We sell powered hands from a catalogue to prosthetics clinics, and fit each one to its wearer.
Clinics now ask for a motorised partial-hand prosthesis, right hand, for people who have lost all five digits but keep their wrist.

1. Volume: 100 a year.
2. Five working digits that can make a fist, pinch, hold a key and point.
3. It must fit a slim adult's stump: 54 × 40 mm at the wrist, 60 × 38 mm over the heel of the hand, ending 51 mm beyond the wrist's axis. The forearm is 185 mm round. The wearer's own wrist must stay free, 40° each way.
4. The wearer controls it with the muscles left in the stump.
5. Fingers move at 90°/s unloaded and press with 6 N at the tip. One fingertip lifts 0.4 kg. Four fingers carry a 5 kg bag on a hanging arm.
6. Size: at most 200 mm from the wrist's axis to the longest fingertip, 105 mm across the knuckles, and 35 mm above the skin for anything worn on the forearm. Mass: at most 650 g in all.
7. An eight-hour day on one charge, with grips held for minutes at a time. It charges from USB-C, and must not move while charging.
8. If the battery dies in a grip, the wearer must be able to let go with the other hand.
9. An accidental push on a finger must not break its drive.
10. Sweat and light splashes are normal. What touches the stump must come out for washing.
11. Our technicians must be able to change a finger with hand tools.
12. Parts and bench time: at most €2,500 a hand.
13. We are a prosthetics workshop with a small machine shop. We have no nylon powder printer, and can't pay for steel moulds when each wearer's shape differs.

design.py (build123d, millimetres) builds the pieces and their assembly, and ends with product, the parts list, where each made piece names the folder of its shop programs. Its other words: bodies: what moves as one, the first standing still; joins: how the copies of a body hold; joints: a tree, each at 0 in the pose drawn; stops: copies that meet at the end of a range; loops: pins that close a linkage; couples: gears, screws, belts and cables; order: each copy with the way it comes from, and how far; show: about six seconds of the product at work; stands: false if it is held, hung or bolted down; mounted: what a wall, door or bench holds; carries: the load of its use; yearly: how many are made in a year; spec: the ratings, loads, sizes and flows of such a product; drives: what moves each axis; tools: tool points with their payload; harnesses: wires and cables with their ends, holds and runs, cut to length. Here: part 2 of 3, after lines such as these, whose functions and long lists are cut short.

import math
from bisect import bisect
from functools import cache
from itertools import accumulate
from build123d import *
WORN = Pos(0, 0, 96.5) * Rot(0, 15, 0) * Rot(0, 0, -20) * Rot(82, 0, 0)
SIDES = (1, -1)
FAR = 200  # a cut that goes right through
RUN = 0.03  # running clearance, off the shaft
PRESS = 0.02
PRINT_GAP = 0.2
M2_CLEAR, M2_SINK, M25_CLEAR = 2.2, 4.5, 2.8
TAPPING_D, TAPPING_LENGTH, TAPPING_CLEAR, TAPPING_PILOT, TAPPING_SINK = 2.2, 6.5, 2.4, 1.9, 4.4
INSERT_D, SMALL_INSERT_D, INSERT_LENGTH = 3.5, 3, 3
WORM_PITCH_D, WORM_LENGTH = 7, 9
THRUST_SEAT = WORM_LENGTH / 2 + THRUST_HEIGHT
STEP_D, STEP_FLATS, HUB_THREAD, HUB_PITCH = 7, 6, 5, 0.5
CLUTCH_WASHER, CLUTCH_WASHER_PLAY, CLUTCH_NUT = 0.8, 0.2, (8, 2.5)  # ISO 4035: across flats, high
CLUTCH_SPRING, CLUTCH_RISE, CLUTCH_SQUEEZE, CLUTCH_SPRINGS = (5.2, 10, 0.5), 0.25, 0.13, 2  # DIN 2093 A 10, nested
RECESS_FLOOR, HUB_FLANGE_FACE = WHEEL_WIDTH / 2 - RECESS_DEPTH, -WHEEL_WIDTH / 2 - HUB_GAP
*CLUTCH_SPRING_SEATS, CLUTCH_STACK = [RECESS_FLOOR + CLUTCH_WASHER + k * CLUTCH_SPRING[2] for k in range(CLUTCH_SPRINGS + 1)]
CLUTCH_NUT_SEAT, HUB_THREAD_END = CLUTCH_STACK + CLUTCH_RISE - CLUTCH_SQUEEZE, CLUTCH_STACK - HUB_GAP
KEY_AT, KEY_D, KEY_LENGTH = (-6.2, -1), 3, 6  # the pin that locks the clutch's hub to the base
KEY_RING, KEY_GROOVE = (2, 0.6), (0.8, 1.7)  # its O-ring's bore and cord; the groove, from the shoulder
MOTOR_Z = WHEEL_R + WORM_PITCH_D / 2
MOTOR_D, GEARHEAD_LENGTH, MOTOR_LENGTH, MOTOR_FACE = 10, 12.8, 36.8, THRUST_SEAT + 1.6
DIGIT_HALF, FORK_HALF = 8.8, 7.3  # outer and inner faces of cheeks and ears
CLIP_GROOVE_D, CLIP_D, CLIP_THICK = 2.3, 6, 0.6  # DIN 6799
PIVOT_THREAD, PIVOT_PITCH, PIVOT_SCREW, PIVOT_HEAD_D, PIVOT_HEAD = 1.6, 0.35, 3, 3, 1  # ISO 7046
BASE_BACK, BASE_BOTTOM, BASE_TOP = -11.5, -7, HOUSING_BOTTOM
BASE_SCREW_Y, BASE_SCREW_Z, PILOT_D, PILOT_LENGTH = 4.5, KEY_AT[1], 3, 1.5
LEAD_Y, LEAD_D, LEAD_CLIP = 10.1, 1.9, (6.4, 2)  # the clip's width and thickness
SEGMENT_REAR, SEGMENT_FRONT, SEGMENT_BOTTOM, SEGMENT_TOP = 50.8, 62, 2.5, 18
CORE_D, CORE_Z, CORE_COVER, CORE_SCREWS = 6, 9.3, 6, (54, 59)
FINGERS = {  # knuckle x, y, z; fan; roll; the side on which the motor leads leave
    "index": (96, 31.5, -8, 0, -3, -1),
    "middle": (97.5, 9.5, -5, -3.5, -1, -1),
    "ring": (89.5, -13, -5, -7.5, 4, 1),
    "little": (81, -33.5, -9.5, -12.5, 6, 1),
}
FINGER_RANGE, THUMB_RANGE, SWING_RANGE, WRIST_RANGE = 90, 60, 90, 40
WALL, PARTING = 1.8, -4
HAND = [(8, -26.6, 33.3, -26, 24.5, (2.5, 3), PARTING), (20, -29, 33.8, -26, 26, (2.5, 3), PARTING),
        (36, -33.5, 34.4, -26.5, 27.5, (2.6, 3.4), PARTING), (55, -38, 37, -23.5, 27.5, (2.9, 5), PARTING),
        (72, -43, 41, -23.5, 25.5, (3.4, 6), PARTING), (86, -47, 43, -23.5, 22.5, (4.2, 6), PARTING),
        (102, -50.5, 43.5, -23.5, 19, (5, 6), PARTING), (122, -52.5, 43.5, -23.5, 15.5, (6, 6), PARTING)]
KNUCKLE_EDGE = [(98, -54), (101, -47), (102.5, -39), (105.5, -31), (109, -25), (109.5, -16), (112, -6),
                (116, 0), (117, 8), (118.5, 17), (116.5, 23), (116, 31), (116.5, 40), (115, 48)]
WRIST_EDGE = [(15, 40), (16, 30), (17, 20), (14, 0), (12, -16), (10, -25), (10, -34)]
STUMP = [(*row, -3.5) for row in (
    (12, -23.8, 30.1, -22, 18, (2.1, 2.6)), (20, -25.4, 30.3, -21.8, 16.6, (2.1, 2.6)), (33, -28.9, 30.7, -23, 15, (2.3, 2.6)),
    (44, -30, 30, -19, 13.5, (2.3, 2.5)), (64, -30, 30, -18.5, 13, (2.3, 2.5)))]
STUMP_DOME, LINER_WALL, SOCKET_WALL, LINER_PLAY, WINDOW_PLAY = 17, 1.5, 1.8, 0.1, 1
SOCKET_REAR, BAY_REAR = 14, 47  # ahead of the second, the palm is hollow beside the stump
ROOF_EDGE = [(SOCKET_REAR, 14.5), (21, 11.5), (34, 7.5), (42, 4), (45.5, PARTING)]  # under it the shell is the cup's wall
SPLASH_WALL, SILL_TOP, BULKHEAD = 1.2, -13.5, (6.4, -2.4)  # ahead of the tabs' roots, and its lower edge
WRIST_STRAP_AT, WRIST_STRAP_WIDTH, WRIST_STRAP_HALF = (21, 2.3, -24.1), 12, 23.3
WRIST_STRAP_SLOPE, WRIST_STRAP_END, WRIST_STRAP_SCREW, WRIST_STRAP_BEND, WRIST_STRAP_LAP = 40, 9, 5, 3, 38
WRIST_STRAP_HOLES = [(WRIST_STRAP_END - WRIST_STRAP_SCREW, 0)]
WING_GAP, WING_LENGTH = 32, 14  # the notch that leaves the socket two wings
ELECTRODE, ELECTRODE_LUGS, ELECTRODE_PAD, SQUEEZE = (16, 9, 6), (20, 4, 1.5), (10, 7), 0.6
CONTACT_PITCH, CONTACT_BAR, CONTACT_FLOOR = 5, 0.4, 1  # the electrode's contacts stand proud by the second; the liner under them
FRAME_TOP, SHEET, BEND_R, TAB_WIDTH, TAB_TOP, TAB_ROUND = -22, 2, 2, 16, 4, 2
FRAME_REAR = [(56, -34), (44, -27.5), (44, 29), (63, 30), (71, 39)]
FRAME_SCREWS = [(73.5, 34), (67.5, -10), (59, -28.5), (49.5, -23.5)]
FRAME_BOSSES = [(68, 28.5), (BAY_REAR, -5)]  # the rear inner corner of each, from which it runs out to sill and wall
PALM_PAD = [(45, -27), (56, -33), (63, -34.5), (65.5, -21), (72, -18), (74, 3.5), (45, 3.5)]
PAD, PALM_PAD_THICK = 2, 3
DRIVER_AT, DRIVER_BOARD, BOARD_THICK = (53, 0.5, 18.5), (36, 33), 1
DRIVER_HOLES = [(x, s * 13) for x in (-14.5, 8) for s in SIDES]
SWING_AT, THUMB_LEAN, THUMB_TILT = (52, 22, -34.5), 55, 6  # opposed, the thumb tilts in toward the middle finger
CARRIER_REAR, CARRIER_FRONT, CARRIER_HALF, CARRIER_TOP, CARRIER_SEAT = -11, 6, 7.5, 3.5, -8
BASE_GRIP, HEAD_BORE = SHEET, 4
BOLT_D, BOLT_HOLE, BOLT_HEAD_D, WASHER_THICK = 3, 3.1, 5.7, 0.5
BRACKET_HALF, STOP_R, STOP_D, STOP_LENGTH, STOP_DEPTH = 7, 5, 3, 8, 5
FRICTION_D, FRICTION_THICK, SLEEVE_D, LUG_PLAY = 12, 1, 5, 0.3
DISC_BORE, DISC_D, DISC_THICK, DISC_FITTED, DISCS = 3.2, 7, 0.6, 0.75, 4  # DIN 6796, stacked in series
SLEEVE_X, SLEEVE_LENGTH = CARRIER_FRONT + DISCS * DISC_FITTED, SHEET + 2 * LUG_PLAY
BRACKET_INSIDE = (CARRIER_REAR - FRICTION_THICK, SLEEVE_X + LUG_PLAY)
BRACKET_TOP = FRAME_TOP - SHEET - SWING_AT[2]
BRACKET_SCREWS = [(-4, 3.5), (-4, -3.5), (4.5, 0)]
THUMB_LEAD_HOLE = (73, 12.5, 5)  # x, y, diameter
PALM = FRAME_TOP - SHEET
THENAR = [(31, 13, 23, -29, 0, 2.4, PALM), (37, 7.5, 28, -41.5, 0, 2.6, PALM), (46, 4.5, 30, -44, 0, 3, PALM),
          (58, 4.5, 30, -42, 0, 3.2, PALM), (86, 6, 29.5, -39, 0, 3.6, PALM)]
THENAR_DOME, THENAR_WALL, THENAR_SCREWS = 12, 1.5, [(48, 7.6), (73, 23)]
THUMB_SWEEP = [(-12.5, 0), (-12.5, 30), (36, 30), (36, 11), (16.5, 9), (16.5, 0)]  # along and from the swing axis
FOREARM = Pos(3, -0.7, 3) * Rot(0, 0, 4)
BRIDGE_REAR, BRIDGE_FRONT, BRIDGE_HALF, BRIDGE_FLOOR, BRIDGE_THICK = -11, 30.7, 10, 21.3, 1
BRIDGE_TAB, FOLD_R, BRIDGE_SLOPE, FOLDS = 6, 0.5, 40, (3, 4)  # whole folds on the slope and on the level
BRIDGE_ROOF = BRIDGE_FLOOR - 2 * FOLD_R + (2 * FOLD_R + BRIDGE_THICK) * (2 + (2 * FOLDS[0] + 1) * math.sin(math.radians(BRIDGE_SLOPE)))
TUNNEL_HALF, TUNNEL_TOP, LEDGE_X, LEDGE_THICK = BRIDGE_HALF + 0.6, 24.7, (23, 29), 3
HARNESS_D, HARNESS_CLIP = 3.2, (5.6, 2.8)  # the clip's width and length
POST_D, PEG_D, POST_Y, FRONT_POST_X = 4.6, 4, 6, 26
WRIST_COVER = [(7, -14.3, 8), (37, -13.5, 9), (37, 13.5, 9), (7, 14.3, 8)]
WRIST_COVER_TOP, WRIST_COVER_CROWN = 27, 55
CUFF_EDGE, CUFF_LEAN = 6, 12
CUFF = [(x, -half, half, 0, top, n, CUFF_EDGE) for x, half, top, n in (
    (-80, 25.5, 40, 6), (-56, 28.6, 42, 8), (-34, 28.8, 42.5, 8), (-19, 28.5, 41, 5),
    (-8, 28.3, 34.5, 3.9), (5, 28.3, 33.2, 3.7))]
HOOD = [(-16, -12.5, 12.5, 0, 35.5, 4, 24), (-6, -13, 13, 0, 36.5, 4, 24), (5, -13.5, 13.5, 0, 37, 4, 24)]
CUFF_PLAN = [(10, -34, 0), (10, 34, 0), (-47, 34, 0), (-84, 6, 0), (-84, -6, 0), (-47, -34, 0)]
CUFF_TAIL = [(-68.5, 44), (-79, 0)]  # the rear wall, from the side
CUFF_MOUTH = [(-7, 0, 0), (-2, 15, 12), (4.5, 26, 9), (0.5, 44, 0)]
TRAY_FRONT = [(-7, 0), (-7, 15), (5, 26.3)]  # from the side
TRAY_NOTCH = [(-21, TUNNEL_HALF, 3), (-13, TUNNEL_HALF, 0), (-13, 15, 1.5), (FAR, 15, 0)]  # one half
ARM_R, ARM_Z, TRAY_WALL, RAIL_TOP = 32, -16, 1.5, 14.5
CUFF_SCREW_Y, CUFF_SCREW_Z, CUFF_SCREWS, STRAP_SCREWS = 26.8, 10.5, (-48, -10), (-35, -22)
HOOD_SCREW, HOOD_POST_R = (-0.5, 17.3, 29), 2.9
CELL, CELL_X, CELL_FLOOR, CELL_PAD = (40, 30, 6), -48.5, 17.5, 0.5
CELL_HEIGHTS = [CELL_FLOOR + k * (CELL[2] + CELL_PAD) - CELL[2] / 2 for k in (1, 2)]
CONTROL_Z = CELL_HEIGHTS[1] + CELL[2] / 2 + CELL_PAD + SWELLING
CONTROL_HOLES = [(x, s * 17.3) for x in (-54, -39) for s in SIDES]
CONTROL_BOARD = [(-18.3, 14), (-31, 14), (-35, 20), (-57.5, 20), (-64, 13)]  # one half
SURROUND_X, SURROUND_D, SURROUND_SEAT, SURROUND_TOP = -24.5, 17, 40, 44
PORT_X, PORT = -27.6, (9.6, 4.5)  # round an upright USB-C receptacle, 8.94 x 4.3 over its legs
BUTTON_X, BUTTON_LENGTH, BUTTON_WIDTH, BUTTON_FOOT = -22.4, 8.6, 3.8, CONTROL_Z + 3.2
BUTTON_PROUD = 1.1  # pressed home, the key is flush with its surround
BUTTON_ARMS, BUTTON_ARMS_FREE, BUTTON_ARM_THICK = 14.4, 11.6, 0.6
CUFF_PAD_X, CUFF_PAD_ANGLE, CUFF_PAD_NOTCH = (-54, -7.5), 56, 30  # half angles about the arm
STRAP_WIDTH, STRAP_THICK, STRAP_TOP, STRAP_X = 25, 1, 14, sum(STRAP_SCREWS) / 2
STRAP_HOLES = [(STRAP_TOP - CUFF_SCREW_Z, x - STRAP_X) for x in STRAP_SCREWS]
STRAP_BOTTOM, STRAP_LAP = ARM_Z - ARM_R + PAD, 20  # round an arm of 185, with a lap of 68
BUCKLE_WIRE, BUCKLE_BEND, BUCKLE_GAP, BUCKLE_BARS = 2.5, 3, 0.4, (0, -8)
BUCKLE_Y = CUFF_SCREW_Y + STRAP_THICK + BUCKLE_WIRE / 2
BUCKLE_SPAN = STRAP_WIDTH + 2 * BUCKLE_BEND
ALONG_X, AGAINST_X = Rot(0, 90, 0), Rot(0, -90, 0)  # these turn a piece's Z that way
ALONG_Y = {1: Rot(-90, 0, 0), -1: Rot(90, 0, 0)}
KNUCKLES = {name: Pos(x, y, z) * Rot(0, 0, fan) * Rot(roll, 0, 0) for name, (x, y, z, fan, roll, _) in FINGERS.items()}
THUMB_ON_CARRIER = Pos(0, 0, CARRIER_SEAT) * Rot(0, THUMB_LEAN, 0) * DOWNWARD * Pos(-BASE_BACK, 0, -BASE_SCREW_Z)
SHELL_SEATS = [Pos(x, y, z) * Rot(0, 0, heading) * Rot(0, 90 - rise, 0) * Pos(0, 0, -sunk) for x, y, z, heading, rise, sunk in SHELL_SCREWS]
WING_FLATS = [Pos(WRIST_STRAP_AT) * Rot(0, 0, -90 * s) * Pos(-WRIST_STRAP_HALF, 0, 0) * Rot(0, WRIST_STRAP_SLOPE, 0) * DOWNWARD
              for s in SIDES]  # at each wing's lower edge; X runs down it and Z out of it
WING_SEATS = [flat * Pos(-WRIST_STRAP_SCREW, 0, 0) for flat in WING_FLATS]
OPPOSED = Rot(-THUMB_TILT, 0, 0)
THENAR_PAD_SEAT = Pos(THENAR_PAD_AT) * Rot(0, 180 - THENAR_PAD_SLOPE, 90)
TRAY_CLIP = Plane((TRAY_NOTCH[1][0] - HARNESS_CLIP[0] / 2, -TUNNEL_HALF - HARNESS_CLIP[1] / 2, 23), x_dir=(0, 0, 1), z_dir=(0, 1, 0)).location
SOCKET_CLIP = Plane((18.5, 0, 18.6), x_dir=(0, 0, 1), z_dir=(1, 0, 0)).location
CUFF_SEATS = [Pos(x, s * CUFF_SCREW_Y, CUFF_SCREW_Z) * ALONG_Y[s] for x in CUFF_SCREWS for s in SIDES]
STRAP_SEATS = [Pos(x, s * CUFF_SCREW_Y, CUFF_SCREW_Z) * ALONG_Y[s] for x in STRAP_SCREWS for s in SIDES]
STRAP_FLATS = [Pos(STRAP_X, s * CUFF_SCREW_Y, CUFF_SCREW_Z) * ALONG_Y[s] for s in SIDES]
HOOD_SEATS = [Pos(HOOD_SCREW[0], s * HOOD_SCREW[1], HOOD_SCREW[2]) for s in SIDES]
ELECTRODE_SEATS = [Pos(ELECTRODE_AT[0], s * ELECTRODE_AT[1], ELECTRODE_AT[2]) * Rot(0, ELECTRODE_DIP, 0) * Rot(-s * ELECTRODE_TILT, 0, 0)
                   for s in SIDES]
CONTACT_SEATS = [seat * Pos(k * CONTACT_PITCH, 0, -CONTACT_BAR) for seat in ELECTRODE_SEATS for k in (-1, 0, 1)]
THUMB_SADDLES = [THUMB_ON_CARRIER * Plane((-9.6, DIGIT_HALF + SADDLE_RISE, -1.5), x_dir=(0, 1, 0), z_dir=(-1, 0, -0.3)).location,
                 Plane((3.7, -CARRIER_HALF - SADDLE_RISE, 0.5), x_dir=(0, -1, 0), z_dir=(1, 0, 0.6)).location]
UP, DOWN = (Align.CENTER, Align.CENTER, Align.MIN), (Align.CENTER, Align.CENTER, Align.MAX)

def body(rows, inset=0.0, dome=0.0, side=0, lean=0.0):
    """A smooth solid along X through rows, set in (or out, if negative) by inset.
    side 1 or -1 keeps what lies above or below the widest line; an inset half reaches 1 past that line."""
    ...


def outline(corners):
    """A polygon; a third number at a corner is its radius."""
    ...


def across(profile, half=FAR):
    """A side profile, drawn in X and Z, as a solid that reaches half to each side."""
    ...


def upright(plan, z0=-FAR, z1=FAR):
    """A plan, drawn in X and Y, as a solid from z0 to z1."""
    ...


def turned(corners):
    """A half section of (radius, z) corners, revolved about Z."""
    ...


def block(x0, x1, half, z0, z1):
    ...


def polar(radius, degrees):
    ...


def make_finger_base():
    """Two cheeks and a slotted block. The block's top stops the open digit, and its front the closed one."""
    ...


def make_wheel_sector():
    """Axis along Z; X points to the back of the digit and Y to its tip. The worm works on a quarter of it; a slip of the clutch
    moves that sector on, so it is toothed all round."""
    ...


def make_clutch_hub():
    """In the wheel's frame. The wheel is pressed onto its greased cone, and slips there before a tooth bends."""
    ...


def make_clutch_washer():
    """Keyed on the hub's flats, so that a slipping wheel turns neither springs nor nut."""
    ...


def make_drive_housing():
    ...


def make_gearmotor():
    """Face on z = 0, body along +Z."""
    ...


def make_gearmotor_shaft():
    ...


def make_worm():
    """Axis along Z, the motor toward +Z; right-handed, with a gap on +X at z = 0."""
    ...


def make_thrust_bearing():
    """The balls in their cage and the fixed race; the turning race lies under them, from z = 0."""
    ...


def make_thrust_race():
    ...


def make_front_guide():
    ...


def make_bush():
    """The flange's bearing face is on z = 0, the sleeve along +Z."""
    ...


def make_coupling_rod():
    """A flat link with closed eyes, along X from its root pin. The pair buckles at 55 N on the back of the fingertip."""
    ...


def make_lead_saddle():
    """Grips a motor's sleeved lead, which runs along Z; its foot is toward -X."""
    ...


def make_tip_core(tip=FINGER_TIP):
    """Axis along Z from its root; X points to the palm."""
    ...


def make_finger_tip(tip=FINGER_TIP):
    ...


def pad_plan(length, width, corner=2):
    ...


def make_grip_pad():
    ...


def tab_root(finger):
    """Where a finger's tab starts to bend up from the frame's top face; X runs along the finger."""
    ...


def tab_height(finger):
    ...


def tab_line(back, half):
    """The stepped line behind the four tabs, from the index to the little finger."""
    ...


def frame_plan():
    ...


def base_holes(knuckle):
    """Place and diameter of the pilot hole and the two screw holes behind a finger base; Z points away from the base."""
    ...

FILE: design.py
def make_knuckle_frame():
    with BuildPart() as frame:
        add(upright(frame_plan(), FRAME_TOP - SHEET, FRAME_TOP))
        for finger, knuckle in KNUCKLES.items():
            with BuildPart(mode=Mode.PRIVATE) as tab:
                with BuildSketch(Plane.XZ):
                    with Locations((0, BEND_R)):
                        Circle(BEND_R + SHEET)
                        Circle(BEND_R, mode=Mode.SUBTRACT)
                        Rectangle(FAR, FAR, align=(Align.MIN, Align.MAX), mode=Mode.INTERSECT)
                    with Locations((BEND_R, BEND_R)):
                        Rectangle(SHEET, tab_height(finger) - BEND_R, align=Align.MIN)
                extrude(amount=TAB_WIDTH / 2, both=True)
                fillet(tab.edges().filter_by(Axis.X).group_by(Axis.Z)[-1], TAB_ROUND)
            add(tab_root(finger) * tab.part)
            for place, d in base_holes(knuckle):
                with Locations(place):
                    Hole(d / 2, SHEET + 1)
        with Locations(*[(SWING_AT[0] + x, SWING_AT[1] + y, FRAME_TOP) for x, y in BRACKET_SCREWS]):
            CounterSinkHole(M2_CLEAR / 2, M2_SINK / 2, SHEET, 90)
        with Locations(*[(x, y, FRAME_TOP) for x, y in THENAR_SCREWS]):
            CounterSinkHole(TAPPING_CLEAR / 2, TAPPING_SINK / 2, SHEET, 90)
    return frame.part


def make_lead_clip():
    """Sits over the heads of a finger's two base screws; the motor's lead is pressed in through the slit."""
    width, thick = LEAD_CLIP
    span = LEAD_Y - 1.6 + BASE_SCREW_Y
    with BuildPart() as clip:
        with BuildSketch():
            with Locations((0, span / 2 - BASE_SCREW_Y)):
                SlotCenterToCenter(span, width, rotation=90)
            with GridLocations(0, 2 * BASE_SCREW_Y, 1, 2):
                Circle(HEAD_BORE / 2, mode=Mode.SUBTRACT)
            with Locations((0, LEAD_Y)):
                Circle(LEAD_D / 2, mode=Mode.SUBTRACT)
                Rectangle(0.6 * LEAD_D, width, align=(Align.CENTER, Align.MIN), mode=Mode.SUBTRACT)
        extrude(amount=thick)
    return clip.part


def make_grommet():
    with BuildPart() as grommet:
        Cylinder((THUMB_LEAD_HOLE[2] + PRINT_GAP) / 2, SHEET, align=UP)
        Cylinder(3.5, 1, align=DOWN)
        Hole(LEAD_D / 2)
    return grommet.part


def stop_notch():
    """The notch in the bracket's rear lug in which the stop pin swings, drawn in Y and Z."""
    r, reach = STOP_D / 2, 2 * BRACKET_HALF
    with BuildSketch() as notch:
        with Locations((-r, r)):
            Rectangle(reach, reach, align=(Align.MIN, Align.MAX))
        Circle(STOP_R - r - 0.3, mode=Mode.SUBTRACT)
    return Rot(0, 0, -THUMB_TILT) * notch.sketch


def make_thumb_bracket():
    """Origin on the swing axis, which runs along X."""
    (x0, x1), top = BRACKET_INSIDE, BRACKET_TOP
    channel = [(x0 - SHEET, -FAR), (x0, -FAR), (x0, top - SHEET, BEND_R), (x1, top - SHEET, BEND_R), (x1, -FAR),
               (x1 + SHEET, -FAR), (x1 + SHEET, top, BEND_R + SHEET), (x0 - SHEET, top, BEND_R + SHEET)]
    with BuildPart() as bracket:
        add(across(outline(channel)))
        with BuildSketch(Plane.YZ):
            Circle(BRACKET_HALF)
            Rectangle(2 * BRACKET_HALF, FAR, align=(Align.CENTER, Align.MIN))
            Circle(BOLT_HOLE / 2, mode=Mode.SUBTRACT)
        extrude(amount=FAR, both=True, mode=Mode.INTERSECT)
        extrude(Plane.YZ.offset(x0) * stop_notch(), SHEET, dir=(-1, 0, 0), mode=Mode.SUBTRACT)
        with Locations(Pos(x1 + SHEET, 0, 0) * ALONG_X):
            Hole(SLEEVE_D / 2, SHEET)
        with Locations(*[(x, y, top) for x, y in BRACKET_SCREWS]):
            Hole(1, SHEET)
    return bracket.part


def friction_plan():
    """Notched on +X for the stop pin, which turns it with the carrier."""
    with BuildSketch() as plan:
        Circle(FRICTION_D / 2)
        Circle((BOLT_D + LUG_PLAY) / 2, mode=Mode.SUBTRACT)
        with Locations((2 * STOP_R, 0)):
            SlotCenterToCenter(2 * STOP_R, STOP_D + PRINT_GAP, mode=Mode.SUBTRACT)
    return plan.sketch


def make_friction_washer():
    with BuildPart() as washer:
        add(upright(friction_plan(), 0, FRICTION_THICK))
    return washer.part


def make_swivel_sleeve():
    """Slides in the front lug, so that the nut squeezes the friction washer and not the bracket."""
    return ring(BOLT_HOLE, SLEEVE_D - 2 * RUN, SLEEVE_LENGTH)


def carrier_profile():
    """The slanted face under it carries the thumb's base."""
    heel = (THUMB_ON_CARRIER * Pos(BASE_BACK, 0, BASE_TOP)).position
    toe = CARRIER_SEAT + CARRIER_FRONT / math.tan(math.radians(THUMB_LEAN))
    return outline([(CARRIER_REAR, CARRIER_SEAT, 1), (heel.X, heel.Z, 1), (CARRIER_FRONT, toe),
                    (CARRIER_FRONT, CARRIER_TOP), (CARRIER_REAR, CARRIER_TOP, 1)])


def make_thumb_carrier():
    (pilot, _), *screws = base_holes(THUMB_ON_CARRIER)
    with BuildPart() as carrier:
        add(across(carrier_profile(), CARRIER_HALF))
        with Locations(ALONG_X):
            Hole(BOLT_HOLE / 2)
        with Locations(Pos(CARRIER_REAR, 0, -STOP_R) * AGAINST_X):
            Hole(STOP_D / 2, STOP_DEPTH)  # H7, for an m6 dowel
        with Locations(pilot):
            Hole(PILOT_D / 2, PILOT_LENGTH + 0.5)
        for place, d in screws:
            with Locations(place):
                Hole(d / 2)
            with Locations(place * Pos(0, 0, BASE_GRIP)):
                Cylinder(HEAD_BORE / 2, FAR, align=UP, mode=Mode.SUBTRACT)
    return carrier.part


def beyond_thenar_pad(inset=0.0):
    return THENAR_PAD_SEAT * block(-FAR, FAR, FAR, -inset, FAR)


def make_thenar_cover():
    """The ball of the thumb: it hides the swivel and the thumb's lead, is open where the thumb swings, and has a flat for a grip pad."""
    sweep_of_thumb = outline(THUMB_SWEEP).face()
    with BuildPart() as room:
        add(body([(THENAR[0][0] + 3, 11.5, 24.5, -33, *THENAR[0][4:]), (THENAR[1][0] + 1, *THENAR[1][1:]), *THENAR[2:]],
                 THENAR_WALL, THENAR_DOME, side=-1))
        add(beyond_thenar_pad(THENAR_WALL), mode=Mode.SUBTRACT)
        with Locations(*[(x, y, PALM + 1) for x, y in THENAR_SCREWS]):
            Cylinder(POST_D / 2, FAR, align=DOWN, mode=Mode.SUBTRACT)
    with BuildPart() as cover:
        add(body(THENAR, dome=THENAR_DOME, side=-1))
        add([room.part, beyond_thenar_pad()], mode=Mode.SUBTRACT)
        add(body(HAND, -PRINT_GAP, side=-1), mode=Mode.SUBTRACT)
        with Locations(*[(x, y, PALM) for x, y in THENAR_SCREWS]):
            Hole(TAPPING_PILOT / 2, 5.4)
        with Locations(Pos(SWING_AT) * AGAINST_X):  # the swivel bolt is reached, and comes out, this way
            Cylinder(BOLT_HEAD_D / 2 + 0.3, FAR, align=UP, mode=Mode.SUBTRACT)
        with BuildPart(mode=Mode.PRIVATE) as opening:
            revolve(Rot(-90, 0, 0) * sweep_of_thumb, Axis.X, SWING_RANGE)
            extrude(Rot(-90, 0, 0) * sweep_of_thumb, DIGIT_HALF + 3.4, dir=(0, -1, 0))
            extrude(sweep_of_thumb, 2 * BRACKET_TOP, dir=(0, 0, 1))
        add(Pos(SWING_AT) * OPPOSED * opening.part, mode=Mode.SUBTRACT)
        lug = BRACKET_HALF + 2 * PRINT_GAP
        add(Pos(SWING_AT) * Pos(0, lug) * block(BRACKET_INSIDE[0] - SHEET - PRINT_GAP, 0, 2 * lug, -2 * lug, FAR), mode=Mode.SUBTRACT)
    return cover.part


def palm_pad_plan():
    with BuildSketch() as plan:
        add(outline([(*p, 3) for p in PALM_PAD]))
        with Locations(*FRAME_SCREWS[1:]):
            Circle(2.7, mode=Mode.SUBTRACT)
    return plan.sketch


def make_palm_pad():
    with BuildPart() as pad:
        add(upright(palm_pad_plan(), 0, PALM_PAD_THICK))
    return pad.part


# ---- Socket and shell
@cache
def stump(grown):
    """The wearer's stump, grown by so much."""
    return body(STUMP, -grown, STUMP_DOME)


def hand_plan():
    """The scalloped knuckle edge and the wrist edge, seen from the back of the hand."""
    with BuildSketch() as plan:
        with BuildLine():
            Spline(*KNUCKLE_EDGE)
            Spline(*WRIST_EDGE)
            Polyline(KNUCKLE_EDGE[-1], (60, 60), WRIST_EDGE[0])
            Polyline(WRIST_EDGE[-1], (60, -60), KNUCKLE_EDGE[0])
        make_face()
    return plan.sketch


def electrode_windows(play, floor=-3):
    length, width, _ = ELECTRODE
    with BuildPart() as windows:
        with BuildSketch(*[Plane(seat).offset(floor) for seat in ELECTRODE_SEATS]):
            RectangleRounded(length + play, width + play, 2)
        extrude(amount=10)
    return windows.part


def make_skin_contact():
    """A stud moulded into the liner. Its outer face, on z = 0, meets a contact of the electrode; its head is on the skin."""
    with BuildPart() as contact:
        add(turned([(0, 0), (1.5, 0), (1.5, -0.3), (1, -0.3), (1, -0.7), (2, -0.7), (2, -0.2 - CONTACT_FLOOR, 0.3),
                    (0, -0.2 - CONTACT_FLOOR)]))
    return contact.part


def make_liner():
    """It lies behind the socket's undercut, and is folded inward to come out for washing.
    Between each electrode and the skin it has a floor, which carries the skin contacts."""
    length, width, _ = ELECTRODE
    contact = make_skin_contact()
    with BuildPart() as floor:
        add(upright(pad_plan(length + 4, width + 4, 3), -CONTACT_BAR - CONTACT_FLOOR, 5))
        fillet(floor.edges().group_by(Axis.Z)[0], 0.8)
    with BuildPart() as room:
        add(stump(0))
        add([seat * floor.part for seat in ELECTRODE_SEATS], mode=Mode.SUBTRACT)
    with BuildPart() as liner:
        add(stump(LINER_WALL))
        add(room.part, mode=Mode.SUBTRACT)
        add(electrode_windows(WINDOW_PLAY, -CONTACT_BAR), mode=Mode.SUBTRACT)
        add([seat * contact for seat in CONTACT_SEATS], mode=Mode.SUBTRACT)
    return liner.part


def make_electrode():
    """The skin side, with its three contacts, is on z = 0; two lugs rest on the rim of its pocket."""
    length, width, thick = ELECTRODE
    with BuildPart() as electrode:
        with BuildSketch():
            RectangleRounded(length, width, 2)
        extrude(amount=thick)
        with Locations((0, 0, thick)):
            Box(*ELECTRODE_LUGS, align=DOWN)
        with GridLocations(CONTACT_PITCH, 0, 3, 1):
            Box(3, width - 2, CONTACT_BAR, align=DOWN)
    return electrode.part


def electrode_pad_plan():
    with BuildSketch() as plan:
        RectangleRounded(*ELECTRODE_PAD, 1)
    return plan.sketch


def make_electrode_pad():
    """Squeezed between its electrode and a boss of the shell, it keeps the electrode on the liner's contacts."""
    with BuildPart() as pad:
        add(upright(electrode_pad_plan(), 0, PAD))
    return pad.part


def harness_clip(foot):
    """The wrist harness runs along Z; its wires are pressed in through the slit on +X."""
    width, length = HARNESS_CLIP
    with BuildPart() as clip:
        with BuildSketch():
            with Locations((HARNESS_D / 2 + 0.5, 0)):
                Rectangle(foot + HARNESS_D + 0.5, width, align=(Align.MAX, Align.CENTER))
            Circle(HARNESS_D / 2 - PRESS, mode=Mode.SUBTRACT)
            Rectangle(HARNESS_D, 1, align=(Align.MIN, Align.CENTER), mode=Mode.SUBTRACT)
        extrude(amount=length / 2, both=True)
    return clip.part


def behind_tabs(back, inset=0.0):
    """In plan, all that lies more than back behind the roots of the tabs."""
    front = tab_line(back, TAB_WIDTH / 2 + 2)
    with BuildSketch() as plan:
        add(outline([(0, 60), (front[0][0], 60), *front[1:], (front[-1][0] - 4, -60), (0, -60)]))
        if inset:
            offset(amount=-inset, kind=Kind.INTERSECTION)
    return plan.sketch


def splash_wall(back, z0, z1):
    return upright(behind_tabs(back) - behind_tabs(back, SPLASH_WALL), z0, z1)


def wrist_strap_bed():
    """What is cut from the socket for the wrist straps: their bed, and the notch between the wings."""
    _, y, z = WRIST_STRAP_AT
    run, rise = polar(2 * WRIST_STRAP_END, WRIST_STRAP_SLOPE)
    right = [(WRIST_STRAP_HALF, 0, WRIST_STRAP_BEND), (WRIST_STRAP_HALF + run, rise, 0), (WRIST_STRAP_HALF + run, -rise, 0)]
    with BuildPart() as bed:
        with BuildSketch(Plane.YZ):
            with Locations((y, z)):
                add(outline(right + [(-u, v, r) for u, v, r in right[::-1]]))
        extrude(amount=SOCKET_REAR + WING_LENGTH, dir=(1, 0, 0))
        with BuildSketch(Plane.XY.offset(PARTING)):
            with Locations((SOCKET_REAR, y)):
                RectangleRounded(2 * WING_LENGTH + 1, WING_GAP, 3)
        extrude(amount=-FAR)
    return bed.part


def make_socket():
    """The cup for the stump in one piece with the palm. Its two wings are strapped shut behind the heel of the hand."""
    frame_bed = outline([(x - 0.3, y * 1.02) for x, y in FRAME_REAR] + [(100, 44), (100, -60), (80, -52)])
    roof = outline([*ROOF_EDGE, (ROOF_EDGE[-1][0], -FAR), (FAR, -FAR), (FAR, FAR), (SOCKET_REAR, FAR)])
    length, width, thick = ELECTRODE
    with BuildPart() as bay:
        add(body(HAND, WALL + PRINT_GAP, side=-1))
        add(block(BAY_REAR, FAR, FAR, FRAME_TOP + 1.4, FAR), mode=Mode.INTERSECT)
        add(splash_wall(0.5, FRAME_TOP, SILL_TOP), mode=Mode.SUBTRACT)
        for (x, y), s in zip(FRAME_BOSSES, SIDES):  # they tie the frame's inserts to sill, wall and cup
            add(Pos(0, y + s * FAR) * block(x, FAR, FAR, FRAME_TOP, SILL_TOP), mode=Mode.SUBTRACT)
    with BuildPart() as socket:
        add(body(HAND, side=-1))
        add(bay.part, mode=Mode.SUBTRACT)
        add(stump(LINER_WALL + LINER_PLAY + SOCKET_WALL) & across(roof))
        with Locations(*ELECTRODE_SEATS):  # the electrodes drop into these pockets from outside
            Box(length + 5, width + 3, thick - ELECTRODE_LUGS[2], align=UP)
        with Locations(*[(x, y, FRAME_TOP) for x, y in FRAME_SCREWS]):
            Cylinder(INSERT_D, 6, align=UP)
        with Locations(*[seat * Pos(0, 0, -WALL) for seat in SHELL_SEATS[:2]]):  # ears and lugs for the shell's screws
            Cylinder(3, 6, align=DOWN)
        with Locations(*[seat * Pos(2, 0, 0.2) for seat in SHELL_SEATS[2:]]):
            Box(11, 7, 6.4, align=DOWN)
        with Locations(*[seat * Pos(-PARTING, 0, -WALL) for seat in SHELL_SEATS[2:]]):
            Box(20, 8, 4, align=(Align.MAX, Align.CENTER, Align.MIN), mode=Mode.SUBTRACT)
        with Locations(*WING_SEATS):
            Cylinder(4, 3, align=DOWN)
        with Locations(*[Pos(DRIVER_AT) * Pos(x, y) for x, y in DRIVER_HOLES]):
            Cylinder(SMALL_INSERT_D, 14, align=DOWN)
            Hole(SMALL_INSERT_D / 2, 7.5)
        add(FOREARM * SOCKET_CLIP * harness_clip(1))
        add(stump(LINER_WALL + LINER_PLAY), mode=Mode.SUBTRACT)
        add(upright(behind_tabs(0.5)), mode=Mode.INTERSECT)
        split(bisect_by=Plane.YZ.offset(SOCKET_REAR))
        add(upright(frame_bed, z1=FRAME_TOP), mode=Mode.SUBTRACT)
        add(Pos(SWING_AT) * block(BRACKET_INSIDE[0] - SHEET, 0, BRACKET_HALF + 0.5, 0, BRACKET_TOP + PRINT_GAP), mode=Mode.SUBTRACT)
        add(wrist_strap_bed(), mode=Mode.SUBTRACT)
        add(electrode_windows(2 * PRINT_GAP), mode=Mode.SUBTRACT)
        with Locations(*[(x, y, FRAME_TOP) for x, y in FRAME_SCREWS]):
            Hole(INSERT_D / 2, INSERT_LENGTH + 0.8)
        with Locations(*[seat * Pos(0, 0, -WALL) for seat in SHELL_SEATS], *WING_SEATS):
            Hole(INSERT_D / 2, 5.5)
        with Locations((*THUMB_LEAD_HOLE[:2], FRAME_TOP)):
            Hole(THUMB_LEAD_HOLE[2] / 2, 4)
    return socket.part


def make_hand_shell():
    with BuildPart() as bulkhead:  # it hangs over the tabs and between them, and keeps splashes from the board
        add(splash_wall(-BULKHEAD[0], BULKHEAD[1], FAR))
        for knuckle in KNUCKLES.values():
            add(knuckle * block(BASE_BACK - 5, 10, DIGIT_HALF + 0.4, -FAR, BASE_TOP + 0.4), mode=Mode.SUBTRACT)
    with BuildPart() as room:
        add(body(HAND, WALL, side=1))
        add(bulkhead.part, mode=Mode.SUBTRACT)
        add(FOREARM * block(*LEDGE_X, TUNNEL_HALF + WALL, BRIDGE_FLOOR - LEDGE_THICK, FAR), mode=Mode.SUBTRACT)
        with Locations(*[seat * Pos(0, 0, ELECTRODE[2] + PAD - SQUEEZE) for seat in ELECTRODE_SEATS]):
            Box(*ELECTRODE_PAD, 15, align=UP, mode=Mode.SUBTRACT)
    with BuildPart() as shell:
        add(body(HAND, side=1))
        add(room.part, mode=Mode.SUBTRACT)
        add(upright(hand_plan()), mode=Mode.INTERSECT)
        for finger, s in (("index", 1), ("little", -1)):  # the rim rises over the outer knuckle pins
            arch = outline([(-9, -5), (-3, 9, 8), (34, 11), (34, -5)])
            add(KNUCKLES[finger] * Pos(0, s * 12) * across(arch, 8), mode=Mode.SUBTRACT)
        # the way in for the bridge, which ends on two ledges, and for the harness between them
        add(FOREARM * block(0, BRIDGE_FRONT + 2 * PRINT_GAP, TUNNEL_HALF, BRIDGE_FLOOR, FAR), mode=Mode.SUBTRACT)
        add(FOREARM * block(0, LEDGE_X[0], TUNNEL_HALF, 0, FAR), mode=Mode.SUBTRACT)
        add(FOREARM * block(0, BRIDGE_FRONT, POST_Y - PEG_D / 2 - PRINT_GAP, 0, FAR), mode=Mode.SUBTRACT)
        with Locations(*[FOREARM * Pos(FRONT_POST_X, s * POST_Y, BRIDGE_FLOOR) for s in SIDES]):
            Hole(TAPPING_CLEAR / 2, LEDGE_THICK)
        with Locations(*SHELL_SEATS[:2]):
            Cylinder(3.2, WALL, align=DOWN)
            Cylinder(3.2, 2, align=UP, mode=Mode.SUBTRACT)
            with Locations((0, 0, -WALL)):
                Cylinder(3.1, 1, align=DOWN, mode=Mode.SUBTRACT)
        with Locations(*SHELL_SEATS[2:]):
            Cylinder(3.7, WALL, align=DOWN)
            Cylinder(2.7, 2, align=UP, mode=Mode.SUBTRACT)
            with Locations((2, 0, -WALL)):
                Box(11.4, 7.4, 3, align=DOWN, mode=Mode.SUBTRACT)
        with Locations(*SHELL_SEATS):
            Hole(M25_CLEAR / 2, 3)
    return shell.part


def driver_outline():
    length, width = DRIVER_BOARD
    return outline([(x * length / 2, y * width / 2, 2) for x, y in ((-1, -1), (1, -1), (1, 1), (-1, 1))])


def bare_board(shape, holes):
    with BuildPart() as board:
        add(upright(shape, 0, BOARD_THICK))
        with Locations(*holes):
            Hole(TAPPING_CLEAR / 2)
    return board.part


def make_driver_board():
    return bare_board(driver_outline(), DRIVER_HOLES)


# ---- Wrist
def bridge_blank():
    """A bellows strip. Its folds span 26.7 and hold 48.5, which is what the wrist draws out when it is bent right down."""
    sloping, level = FOLDS
    pitch, down, up = 2 * FOLD_R + BRIDGE_THICK, (FOLD_R, -180), (FOLD_R, 180)
    span = pitch * ((2 * sloping + 1) * math.cos(math.radians(BRIDGE_SLOPE)) + 2 * level)
    path = [BRIDGE_TAB, (FOLD_R, -90 - BRIDGE_SLOPE), *[up, down] * sloping, (FOLD_R, 180 + BRIDGE_SLOPE),
            *[down, up] * (level - 1), down, (FOLD_R, 90), BRIDGE_FRONT - BRIDGE_REAR - BRIDGE_TAB - span]
    return Pos(BRIDGE_REAR, 0, BRIDGE_ROOF - BRIDGE_THICK) * ribbon(path, 2 * BRIDGE_HALF, BRIDGE_THICK)


def make_wrist_bridge():
    """It covers the harness and is taut before that is; the socket, not the bridge, bears what the hand carries."""
    with BuildPart() as bridge:
        add(bridge_blank())
        with Locations(*[(FRONT_POST_X, s * POST_Y, BRIDGE_FLOOR) for s in SIDES]):
            Hole(PEG_D / 2)
    return bridge.part


def make_wrist_cover():
    with BuildPart() as cover:
        add(upright(outline(WRIST_COVER), BRIDGE_FLOOR - 1.5, FAR))
        with Locations(Pos(0, 0, WRIST_COVER_TOP - WRIST_COVER_CROWN) * ALONG_X):
            Cylinder(WRIST_COVER_CROWN, FAR, mode=Mode.INTERSECT)
        fillet(cover.faces().sort_by(Axis.Z)[-1].edges(), 1.2)
        add(Pos(0, 0, 0.1) * FOREARM.inverse() * body(HAND, side=1), mode=Mode.SUBTRACT)
        add(block(0, LEDGE_X[0], TUNNEL_HALF, 0, TUNNEL_TOP), mode=Mode.SUBTRACT)
        add(block(LEDGE_X[0], BRIDGE_FRONT, BRIDGE_HALF, BRIDGE_FLOOR + 0.8 * BRIDGE_THICK, TUNNEL_TOP))  # it pinches the bridge's end
        with Locations(*[(FRONT_POST_X, s * POST_Y, BRIDGE_FLOOR) for s in SIDES]):
            Cylinder(PEG_D / 2, BRIDGE_THICK, align=UP)
            Hole(TAPPING_PILOT / 2, TAPPING_LENGTH - LEDGE_THICK + 0.7)
    return cover.part


# ---- Cuff
@cache
def cuff_body(inset):
    """The cuff's outer body, or what lies inset from it; the mouth toward the wrist stays open."""
    with BuildSketch() as plan:
        add(outline(CUFF_PLAN))
        if inset:
            offset(amount=-inset)
    side_view = Pos(inset, 0) * outline(CUFF_TAIL + [(FAR, 0), (FAR, CUFF_TAIL[0][1])])
    with BuildPart() as cuff:
        add(body(CUFF, inset, side=1, lean=CUFF_LEAN))
        add(upright(plan.sketch), mode=Mode.INTERSECT)
        add(across(side_view), mode=Mode.INTERSECT)
        if not inset:
            skin = cuff.faces().sort_by(SortBy.AREA)[-1]
            fillet([e for e in skin.edges() if e.center().X < CUFF_SCREWS[0] and e.center().Z > CUFF_EDGE + 1], 3)
    return cuff.part


def beyond_mouth():
    return across(outline(CUFF_MOUTH + [(FAR, CUFF_MOUTH[-1][1]), (FAR, 0)]))


def button_slot(length, play=0.0):
    with BuildSketch() as slot:
        with Locations((BUTTON_X, 0)):
            SlotOverall(length + 2 * play, BUTTON_WIDTH + 2 * play, rotation=90)
    return slot.sketch


def port_slot():
    with BuildSketch() as slot:
        with Locations((PORT_X, 0)):
            RectangleRounded(PORT[1], PORT[0], 1.2)
    return slot.sketch

def make_cuff_shell():
    with BuildPart() as shell:
        add(cuff_body(0))
        add(body(HOOD, side=1))
        add(cuff_body(WALL), mode=Mode.SUBTRACT)
        add(body(HOOD, WALL, side=1), mode=Mode.SUBTRACT)
        add(beyond_mouth(), mode=Mode.SUBTRACT)
        add(block(BRIDGE_REAR, BRIDGE_REAR + BRIDGE_TAB, BRIDGE_HALF, BRIDGE_ROOF, HOOD[1][4] - WALL + 0.4))  # the bridge is bonded here
        add(block(BRIDGE_REAR - 0.5, BRIDGE_REAR + BRIDGE_TAB + 2, BRIDGE_HALF + PRINT_GAP, 0, BRIDGE_ROOF), mode=Mode.SUBTRACT)
        with Locations((SURROUND_X, 0, SURROUND_SEAT)):
            Cylinder(SURROUND_D / 2 + 1, 1.4, align=DOWN)
            Cylinder(SURROUND_D / 2 + 0.1, 5, align=UP, mode=Mode.SUBTRACT)
        add(upright(port_slot(), CONTROL_Z), mode=Mode.SUBTRACT)
        add(upright(button_slot(BUTTON_ARMS_FREE, PRINT_GAP), CONTROL_Z), mode=Mode.SUBTRACT)
        with Locations(*CUFF_SEATS):
            Cylinder(3, WALL, align=DOWN)
            Cylinder(2.7, 2, align=UP, mode=Mode.SUBTRACT)
            Hole(M25_CLEAR / 2, 3)
            with Locations((0, 0, -WALL)):
                Cylinder(2, 1, align=DOWN, mode=Mode.SUBTRACT)
        with Locations(*STRAP_FLATS):
            Box(STRAP_WIDTH + 3, 2 * (CUFF_SCREW_Z - CUFF_EDGE), WALL, align=DOWN)
            Box(STRAP_WIDTH + 1, 2 * (CUFF_SCREW_Z - CUFF_EDGE), 3, align=UP, mode=Mode.SUBTRACT)
        with Locations(*STRAP_SEATS):
            Hole(M25_CLEAR / 2, 3)
        with Locations(*HOOD_SEATS):
            Cylinder(3.6, WALL, align=DOWN)
            Cylinder(3.2, 8, align=UP, mode=Mode.SUBTRACT)
            Hole(M25_CLEAR / 2, 3)
            with Locations((0, 0, -WALL)):
                Cylinder(HOOD_POST_R + PRINT_GAP, 8, align=DOWN, mode=Mode.SUBTRACT)
    return shell.part


def arm(radius, x0=-FAR, x1=FAR):
    return Solid.make_cylinder(radius, x1 - x0, Plane((x0, 0, ARM_Z), x_dir=(0, 0, -1), z_dir=(1, 0, 0)))


def make_cuff_tray():
    length, width, _ = CELL
    with BuildPart() as tray:
        add(arm(ARM_R + TRAY_WALL))
        add(block(-FAR, FAR, FAR, CUFF_EDGE, RAIL_TOP))
        add(block(-FAR, CELL_X + length / 2 + 2, width / 2 + 2, CUFF_EDGE, CELL_FLOOR + 2))
        with Locations(*[(x, y, CONTROL_Z) for x, y in CONTROL_HOLES]):
            Box(6, 5, CONTROL_Z - CUFF_EDGE, align=DOWN)
            Hole(TAPPING_PILOT / 2, 6.5)
        x, y, z = HOOD_SCREW
        root, top = TRAY_NOTCH[2][0] + TRAY_NOTCH[2][2], z - WALL - PRINT_GAP
        horn = outline([(root, CUFF_EDGE), (root, CELL_FLOOR + 2), (x - 6, top), (x, top), (x, CUFF_EDGE)])
        add(across(horn, y + HOOD_POST_R - PRINT_GAP))
        add(cuff_body(WALL + PRINT_GAP), mode=Mode.INTERSECT)
        add(upright(outline(TRAY_NOTCH + [(x, -y, r) for x, y, r in TRAY_NOTCH[::-1]])), mode=Mode.SUBTRACT)
        with Locations(*[seat * Pos(0, 0, -WALL) for seat in HOOD_SEATS]):
            Cylinder(HOOD_POST_R, 10, align=DOWN)
        add(TRAY_CLIP * harness_clip(8))
        add(arm(ARM_R), mode=Mode.SUBTRACT)
        add(across(outline([*TRAY_FRONT, (FAR, TRAY_FRONT[-1][1]), (FAR, 0)])), mode=Mode.SUBTRACT)
        split(bisect_by=Plane.XY.offset(CUFF_EDGE))
        with Locations((CELL_X, 0, CELL_FLOOR)):
            Box(length + 2 * PRINT_GAP, width + 2 * PRINT_GAP, FAR, align=UP, mode=Mode.SUBTRACT)
            with GridLocations(length, width, 2, 2):  # the rim is open at the pouch's corners
                Box(6, 6, FAR, align=UP, mode=Mode.SUBTRACT)
        with Locations(*[seat * Pos(0, 0, -WALL) for seat in STRAP_FLATS]):
            Box(46, 10, 3, align=UP, mode=Mode.SUBTRACT)
        with Locations(*[seat * Pos(0, 0, -WALL) for seat in CUFF_SEATS + STRAP_SEATS]):
            Hole(INSERT_D / 2, INSERT_LENGTH + 1.3)
        with Locations(*HOOD_SEATS):
            Hole(INSERT_D / 2, 12)
    return tray.part


def make_surround():
    with BuildPart() as surround:
        with Locations((SURROUND_X, 0, SURROUND_SEAT)):
            Cylinder(SURROUND_D / 2, SURROUND_TOP - SURROUND_SEAT, align=UP)
        fillet(surround.edges().sort_by(Axis.Z)[-1], 1.6)
        add(upright(port_slot()), mode=Mode.SUBTRACT)
        add(upright(button_slot(BUTTON_LENGTH, PRINT_GAP)), mode=Mode.SUBTRACT)
        add(upright(button_slot(BUTTON_ARMS, PRINT_GAP), z1=SURROUND_SEAT + BUTTON_ARM_THICK - 0.1), mode=Mode.SUBTRACT)
    return surround.part


def make_button():
    """A translucent key on two springy arms, whose ends the surround pinches; its stem stands 0.3 over the board's switch."""
    with BuildPart() as button:
        add(upright(button_slot(BUTTON_LENGTH), SURROUND_SEAT, SURROUND_TOP + BUTTON_PROUD))
        fillet(button.edges().group_by(Axis.Z)[-1], 0.6)
        add(upright(button_slot(BUTTON_ARMS), SURROUND_SEAT, SURROUND_SEAT + BUTTON_ARM_THICK))
        with Locations((BUTTON_X, 0, BUTTON_FOOT)):
            Cone(1.2, 1.5, SURROUND_SEAT - BUTTON_FOOT, align=UP)
    return button.part


def control_outline():
    return outline([(x, y, 1.5) for x, y in CONTROL_BOARD] + [(x, -y, 1.5) for x, y in CONTROL_BOARD[::-1]])


def make_control_board():
    return bare_board(control_outline(), CONTROL_HOLES)


def make_cell():
    with BuildPart() as cell:
        Box(*CELL)
        fillet(cell.edges().filter_by(Axis.X), 1.5)
        add(block(CELL[0] / 2 - 3.5, FAR, FAR, 0.5, FAR), mode=Mode.SUBTRACT)  # the step over its protection circuit
    return cell.part


def cell_pad_plan():
    return outline([(x * (CELL[0] / 2 - 1), y * (CELL[1] / 2 - 2), 2) for x, y in ((-1, -1), (1, -1), (1, 1), (-1, 1))])


def make_cell_pad():
    with BuildPart() as pad:
        add(upright(cell_pad_plan(), 0, CELL_PAD))
    return pad.part


def ribbon(path, width, thick):
    """Sheet that starts along +X with its underside on z = 0. path: straight lengths and (inner radius, angle) bends;
    a positive angle turns up."""
    here = Location()
    with BuildPart() as strip:
        for step in path:
            end = here * Pos(0, 0, thick / 2) * ALONG_X * Face.make_rect(thick, width)
            if isinstance(step, tuple):
                radius, angle = step
                centre = Pos(0, 0, thick + radius if angle > 0 else -radius)
                revolve(end, Axis(here * centre * ALONG_Y[-1 if angle > 0 else 1]), abs(angle))
                here = here * centre * Rot(0, -angle, 0) * centre.inverse()
            else:
                extrude(end, step)
                here = here * Pos(step, 0, 0)
    return strip.part


def cuff_pad_path():
    return [(ARM_R - PAD, 2 * CUFF_PAD_ANGLE)]


def make_cuff_pad():
    """It starts along X, and its edge toward the wrist is on +Y."""
    rear, front = CUFF_PAD_X
    notch = ribbon([(ARM_R - PAD - 1, 2 * CUFF_PAD_NOTCH)], 2 * (front - TRAY_NOTCH[0][0]), PAD + 2)
    with BuildPart() as pad:
        add(ribbon(cuff_pad_path(), front - rear, PAD))
        with Locations(Pos(0, (front - rear) / 2, ARM_R) * Rot(0, CUFF_PAD_NOTCH - CUFF_PAD_ANGLE, 0) * Pos(0, 0, -ARM_R - 1)):
            add(notch, mode=Mode.SUBTRACT)
    return pad.part


def strap_path():
    """Down the little finger's side, under the arm, round the buckle, and back on itself with hook and loop."""
    centre, outer = STRAP_BOTTOM + CUFF_SCREW_Y, CUFF_SCREW_Y + STRAP_THICK + PRINT_GAP
    rise = BUCKLE_BARS[1] - centre
    return [STRAP_TOP - centre, (CUFF_SCREW_Y, 180), rise, (BUCKLE_WIRE / 2, -180), rise, (outer, -90),
            BUCKLE_WIRE - PRINT_GAP, (outer, -STRAP_LAP)]


def tab_path():
    """Down the thumb's side, round the buckle, and back to where it is sewn."""
    return [STRAP_TOP - BUCKLE_BARS[0], (BUCKLE_WIRE / 2, -210), 3.7, (2, 30), 1.5]


def wrist_strap_path(layer):
    """Down a wing of the socket and across under the wrist; layer 1 laps over layer 0 with hook and loop."""
    slope, drop = math.radians(WRIST_STRAP_SLOPE), layer * STRAP_THICK
    corner = WRIST_STRAP_BEND * math.tan(slope / 2)
    return [WRIST_STRAP_END - corner + drop / math.sin(slope), (WRIST_STRAP_BEND, -WRIST_STRAP_SLOPE),
            WRIST_STRAP_HALF + WRIST_STRAP_LAP / 2 - corner - drop / math.tan(slope)]


def webbing(path, width=STRAP_WIDTH, holes=STRAP_HOLES):
    with BuildPart() as strap:
        add(ribbon(path, width, STRAP_THICK))
        with Locations(*holes):
            Hole(M25_CLEAR / 2, STRAP_THICK)
    return strap.part


def make_strap():
    return webbing(strap_path())


def make_buckle_tab():
    return webbing(tab_path())


def make_wrist_tab():
    return webbing(wrist_strap_path(0), WRIST_STRAP_WIDTH, WRIST_STRAP_HOLES)


def make_wrist_strap():
    return webbing(wrist_strap_path(1), WRIST_STRAP_WIDTH, WRIST_STRAP_HOLES)


def make_buckle():
    """A wire loop in the XZ plane; its ends meet in the middle of the upper bar."""
    end, x, drop = BUCKLE_GAP / 2, BUCKLE_SPAN / 2, BUCKLE_BARS[1] - BUCKLE_BARS[0]
    with BuildPart() as buckle:
        with BuildLine(Plane.XZ):
            FilletPolyline((end, 0), (x, 0), (x, drop), (-x, drop), (-x, 0), (-end, 0), radius=BUCKLE_BEND)
        with BuildSketch(Plane.YZ.offset(end)):
            Circle(BUCKLE_WIRE / 2)
        sweep()
    return buckle.part


# ---- Standard parts
def screw(d, length, head, key=0.0):
    """head: its half section above the shank; key: the hexagon socket, or 0 for a cross recess."""
    top = max(z for _, z, *_ in head)
    with BuildPart() as part:
        add(turned([(0, -length), (0.38 * d, -length), (d / 2, 0.12 * d - length), *head, (0, top)]))
        with BuildSketch(Plane.XY.offset(top)):
            if key:
                RegularPolygon(key / 2, 6, major_radius=False)
            else:
                Rectangle(d, 0.5)
                Rectangle(0.5, d)
        extrude(amount=-0.4 * d, mode=Mode.SUBTRACT)
    return part.part


def cap_screw(length):
    return screw(2, length, [(1, 0), (1.9, 0), (1.9, 2, 0.2)], 1.5)


def button_screw(d, length, head_d, head, key):
    return screw(d, length, [(d / 2, 0), (head_d / 2, 0), (head_d / 2, head, head - 0.2)], key)


def sunk_screw(d, length, key):
    return screw(d, length, [(d / 2, -0.62 * d), (1.12 * d, 0)], key)


def pan_screw(d, length, head_d, head):
    return screw(d, length, [(d / 2, 0), (head_d / 2, 0), (head_d / 2, head, 0.8)])


def sunk_cross_screw(d, length, head_d, head):
    return screw(d, length, [(d / 2, -head), (head_d / 2, (head_d - d) / 2 - head), (head_d / 2, 0)])


def ring(bore, outside, thick, align=UP):
    with BuildPart() as part:
        Cylinder(outside / 2, thick, align=align)
        Hole(bore / 2)
    return part.part


def make_clip():
    with BuildPart() as clip:
        add(ring(CLIP_GROOVE_D, CLIP_D, CLIP_THICK))
        add(block(0, CLIP_D, 0.95, 0, CLIP_THICK), mode=Mode.SUBTRACT)
    return clip.part


def make_swivel_nut():
    with BuildPart() as nut:
        with BuildSketch():
            RegularPolygon(5.5 / 2, 6, major_radius=False)
        extrude(amount=2.4)
        Cylinder(2.6, 4, align=UP)
        Hole(BOLT_D / 2)
    return nut.part


def make_spring_washer():
    """Conical, 0.85 high when free. The stack is drawn up by 0.4 and presses with about 600 N, so that the thumb slips at 0.9 N m;
    0.05 of wear takes an eighth of that."""
    bore, rim = DISC_BORE / 2, DISC_D / 2
    with BuildPart() as washer:
        add(turned([(bore, DISC_FITTED - DISC_THICK), (rim, 0), (rim, DISC_THICK), (bore, DISC_FITTED)]))
    return washer.part


def make_clutch_spring():
    """As fitted; its rim stands on z = 0."""
    (bore, outside, thick), rise = CLUTCH_SPRING, CLUTCH_RISE - CLUTCH_SQUEEZE
    with BuildPart() as spring:
        add(turned([(bore / 2, rise), (outside / 2, 0), (outside / 2, thick), (bore / 2, thick + rise)]))
    return spring.part


def make_clutch_nut():
    """Drawn up until the wheel slips at 1.4 N m on a torque gauge, and set with thread locker."""
    flats, height = CLUTCH_NUT
    with BuildPart() as nut:
        with BuildSketch():
            RegularPolygon(flats / 2, 6, major_radius=False)
        extrude(amount=height)
        Hole(HUB_THREAD / 2)
    return nut.part


def make_dowel(d, length):
    with BuildPart() as pin:
        Cylinder(d / 2, length, align=UP)
        chamfer(pin.edges().filter_by(GeomType.CIRCLE), 0.3)
    return pin.part


def make_release_ring():
    with BuildPart() as o_ring:
        Torus(sum(KEY_RING) / 2, KEY_RING[1] / 2)
    return o_ring.part


# ---- Assembly
SWIVEL, ON_ARM = WORN * Pos(SWING_AT), WORN * FOREARM
CARRIER = SWIVEL * OPPOSED
DIGITS = {**{finger: WORN * knuckle for finger, knuckle in KNUCKLES.items()}, "thumb": CARRIER * THUMB_ON_CARRIER}
LEAD_SIDE = {**{finger: row[-1] for finger, row in FINGERS.items()}, "thumb": 1}


def on_digits(piece, *places):
    """Copies of a piece at these places in each digit."""
    return [digit * place * piece for digit in DIGITS.values() for place in places or [Location()]]


def on_pins(piece, place=Location()):
    """A copy at each knuckle pin, whose head is on the side of the leads."""
    return [DIGITS[name] * ALONG_Y[s] * Pos(0, 0, DIGIT_HALF) * place * piece for name, s in LEAD_SIDE.items()]


def hanging(side):
    """Where a strap starts, on that side of the cuff."""
    top = (STRAP_X, side * (CUFF_SCREW_Y + STRAP_THICK), STRAP_TOP)
    return ON_ARM * Plane(top, x_dir=(0, 0, -1), z_dir=(0, -side, 0)).location


if __name__ == "__main__":
    bush, rod, core, tip, saddle = make_bush(), make_coupling_rod(), make_tip_core(), make_finger_tip(), make_lead_saddle()
    electrode, electrode_pad, cell, cell_pad = make_electrode(), make_electrode_pad(), make_cell(), make_cell_pad()
    skin_contact = make_skin_contact()
    insert, washer = ring(2.5, INSERT_D, INSERT_LENGTH, DOWN), ring(2.7, 6, WASHER_THICK)
    shell_screw, strap_screw = button_screw(2.5, 5, 4.7, 1.4, 1.5), button_screw(2.5, 6, 4.7, 1.4, 1.5)
    tapping, thenar_screw = pan_screw(TAPPING_D, TAPPING_LENGTH, 4.2, 1.8), sunk_cross_screw(TAPPING_D, TAPPING_LENGTH, 3.8, 1.1)
    small_insert, board_screw = ring(2, SMALL_INSERT_D, INSERT_LENGTH, DOWN), pan_screw(2, 4, 4, 1.6)
    pivot_screw = sunk_cross_screw(PIVOT_THREAD, PIVOT_SCREW, PIVOT_HEAD_D, PIVOT_HEAD)
    base_screw, swivel_bolt, lead_clip = cap_screw(5), button_screw(BOLT_D, 30, BOLT_HEAD_D, 1.65, 2), make_lead_clip()
    in_segment, under_wall = Pos(SEGMENT_REAR, 0, CORE_Z) * ALONG_X, Pos(0, 0, -WALL)
    on_key, sector_pin = Pos(KEY_AT[0], 0, KEY_AT[1]) * ALONG_Y[-1], make_dowel(KEY_D, KEY_LENGTH)
    on_wheel = Plane.ZX.location
    cell_pitch, disc, grip_pad = CELL[2] + CELL_PAD, make_spring_washer(), make_grip_pad()
    pad_start = Pos(sum(CUFF_PAD_X) / 2, 0, ARM_Z) * Rot(CUFF_PAD_ANGLE, 0, 0) * Pos(0, 0, ARM_R) * Rot(180, 0, -90)
    assembly = Compound(children=[
        ON_ARM * make_cuff_tray(),  # Cuff tray-1
        ON_ARM * make_cuff_shell(),  # Cuff shell-1
        ON_ARM * make_surround(),  # Surround-1
        ON_ARM * make_button(),  # Button-1
        ON_ARM * Pos(0, 0, CONTROL_Z) * make_control_board(),  # Control board-1
        *[ON_ARM * Pos(CELL_X, 0, CELL_FLOOR + k * cell_pitch) * cell_pad for k in range(3)],  # Cell pad
        *[ON_ARM * Pos(CELL_X, 0, z) * cell for z in CELL_HEIGHTS],  # Cell
        ON_ARM * pad_start * make_cuff_pad(),  # Cuff pad-1
        hanging(-1) * make_strap(),  # Strap-1
        hanging(1) * make_buckle_tab(),  # Buckle tab-1
        ON_ARM * Pos(STRAP_X, BUCKLE_Y, BUCKLE_BARS[0]) * make_buckle(),  # Buckle-1
        ON_ARM * make_wrist_bridge(),  # Wrist bridge-1
        ON_ARM * make_wrist_cover(),  # Wrist cover-1
        WORN * make_socket(),  # Socket-1
        WORN * make_liner(),  # Liner-1
        *[WORN * seat * skin_contact for seat in CONTACT_SEATS],  # Skin contact
        WORN * WING_FLATS[0] * Pos(-WRIST_STRAP_END, 0, 0) * make_wrist_tab(),  # Wrist tab-1
        WORN * WING_FLATS[1] * Pos(-WRIST_STRAP_END, 0, 0) * make_wrist_strap(),  # Wrist strap-1
        WORN * make_hand_shell(),  # Hand shell-1
        WORN * make_knuckle_frame(),  # Knuckle frame-1
        WORN * Pos(*THUMB_LEAD_HOLE[:2], PALM) * make_grommet(),  # Grommet-1
        WORN * make_thenar_cover(),  # Thenar cover-1
        WORN * Pos(0, 0, PALM - PALM_PAD_THICK) * make_palm_pad(),  # Palm pad-1
        WORN * Pos(DRIVER_AT) * make_driver_board(),  # Driver board-1
        *[WORN * seat * electrode for seat in ELECTRODE_SEATS],  # Electrode
        *[WORN * seat * Pos(0, 0, ELECTRODE[2] - SQUEEZE) * electrode_pad for seat in ELECTRODE_SEATS],  # Electrode pad
        SWIVEL * make_thumb_bracket(),  # Thumb bracket-1
        CARRIER * make_thumb_carrier(),  # Thumb carrier-1
        *[CARRIER * place * saddle for place in THUMB_SADDLES],  # Lead saddle
        CARRIER * Pos(CARRIER_REAR + STOP_DEPTH, 0, -STOP_R) * AGAINST_X * make_dowel(STOP_D, STOP_LENGTH),  # Stop pin-1
        CARRIER * Pos(BRACKET_INSIDE[0], 0, 0) * ALONG_X * make_friction_washer(),  # Friction washer-1
        *[CARRIER * Pos(CARRIER_FRONT + (k + 1 - k % 2) * DISC_FITTED, 0, 0) * (AGAINST_X, ALONG_X)[k % 2] * disc
          for k in range(DISCS)],  # Spring washer
        SWIVEL * Pos(SLEEVE_X, 0, 0) * ALONG_X * make_swivel_sleeve(),  # Swivel sleeve-1
        SWIVEL * Pos(BRACKET_INSIDE[0] - SHEET, 0, 0) * AGAINST_X * swivel_bolt,  # Swivel bolt-1
        SWIVEL * Pos(SLEEVE_X + SLEEVE_LENGTH, 0, 0) * ALONG_X * make_swivel_nut(),  # Swivel nut-1
        *[SWIVEL * Pos(x, y, BRACKET_TOP + SHEET) * sunk_screw(2, 4, 1.3) for x, y in BRACKET_SCREWS],  # Bracket screw
        *on_digits(make_finger_base()),  # Finger base
        *on_digits(make_wheel_sector(), on_wheel),  # Wheel sector
        *on_digits(make_clutch_hub(), on_wheel),  # Clutch hub
        *on_digits(make_clutch_washer(), on_wheel * Pos(0, 0, RECESS_FLOOR)),  # Clutch washer
        *on_digits(make_clutch_spring(), *[on_wheel * Pos(0, 0, z) for z in CLUTCH_SPRING_SEATS]),  # Clutch spring
        *on_digits(make_clutch_nut(), on_wheel * Pos(0, 0, CLUTCH_NUT_SEAT)),  # Clutch nut
        *on_digits(make_drive_housing()),  # Drive housing
        *on_digits(make_gearmotor(), Pos(MOTOR_FACE, 0, MOTOR_Z) * ALONG_X),  # Gearmotor
        *on_digits(make_gearmotor_shaft(), Pos(MOTOR_FACE, 0, MOTOR_Z) * ALONG_X),  # Gearmotor shaft
        *on_digits(make_worm(), Pos(0, 0, MOTOR_Z) * ALONG_X),  # Worm
        *on_digits(make_thrust_race(), Pos(WORM_LENGTH / 2, 0, MOTOR_Z) * ALONG_X),  # Thrust race
        *on_digits(make_thrust_bearing(), Pos(WORM_LENGTH / 2, 0, MOTOR_Z) * ALONG_X),  # Thrust bearing
        *on_digits(make_front_guide(), Pos(THRUST_SEAT, 0, MOTOR_Z) * ALONG_X),  # Front guide
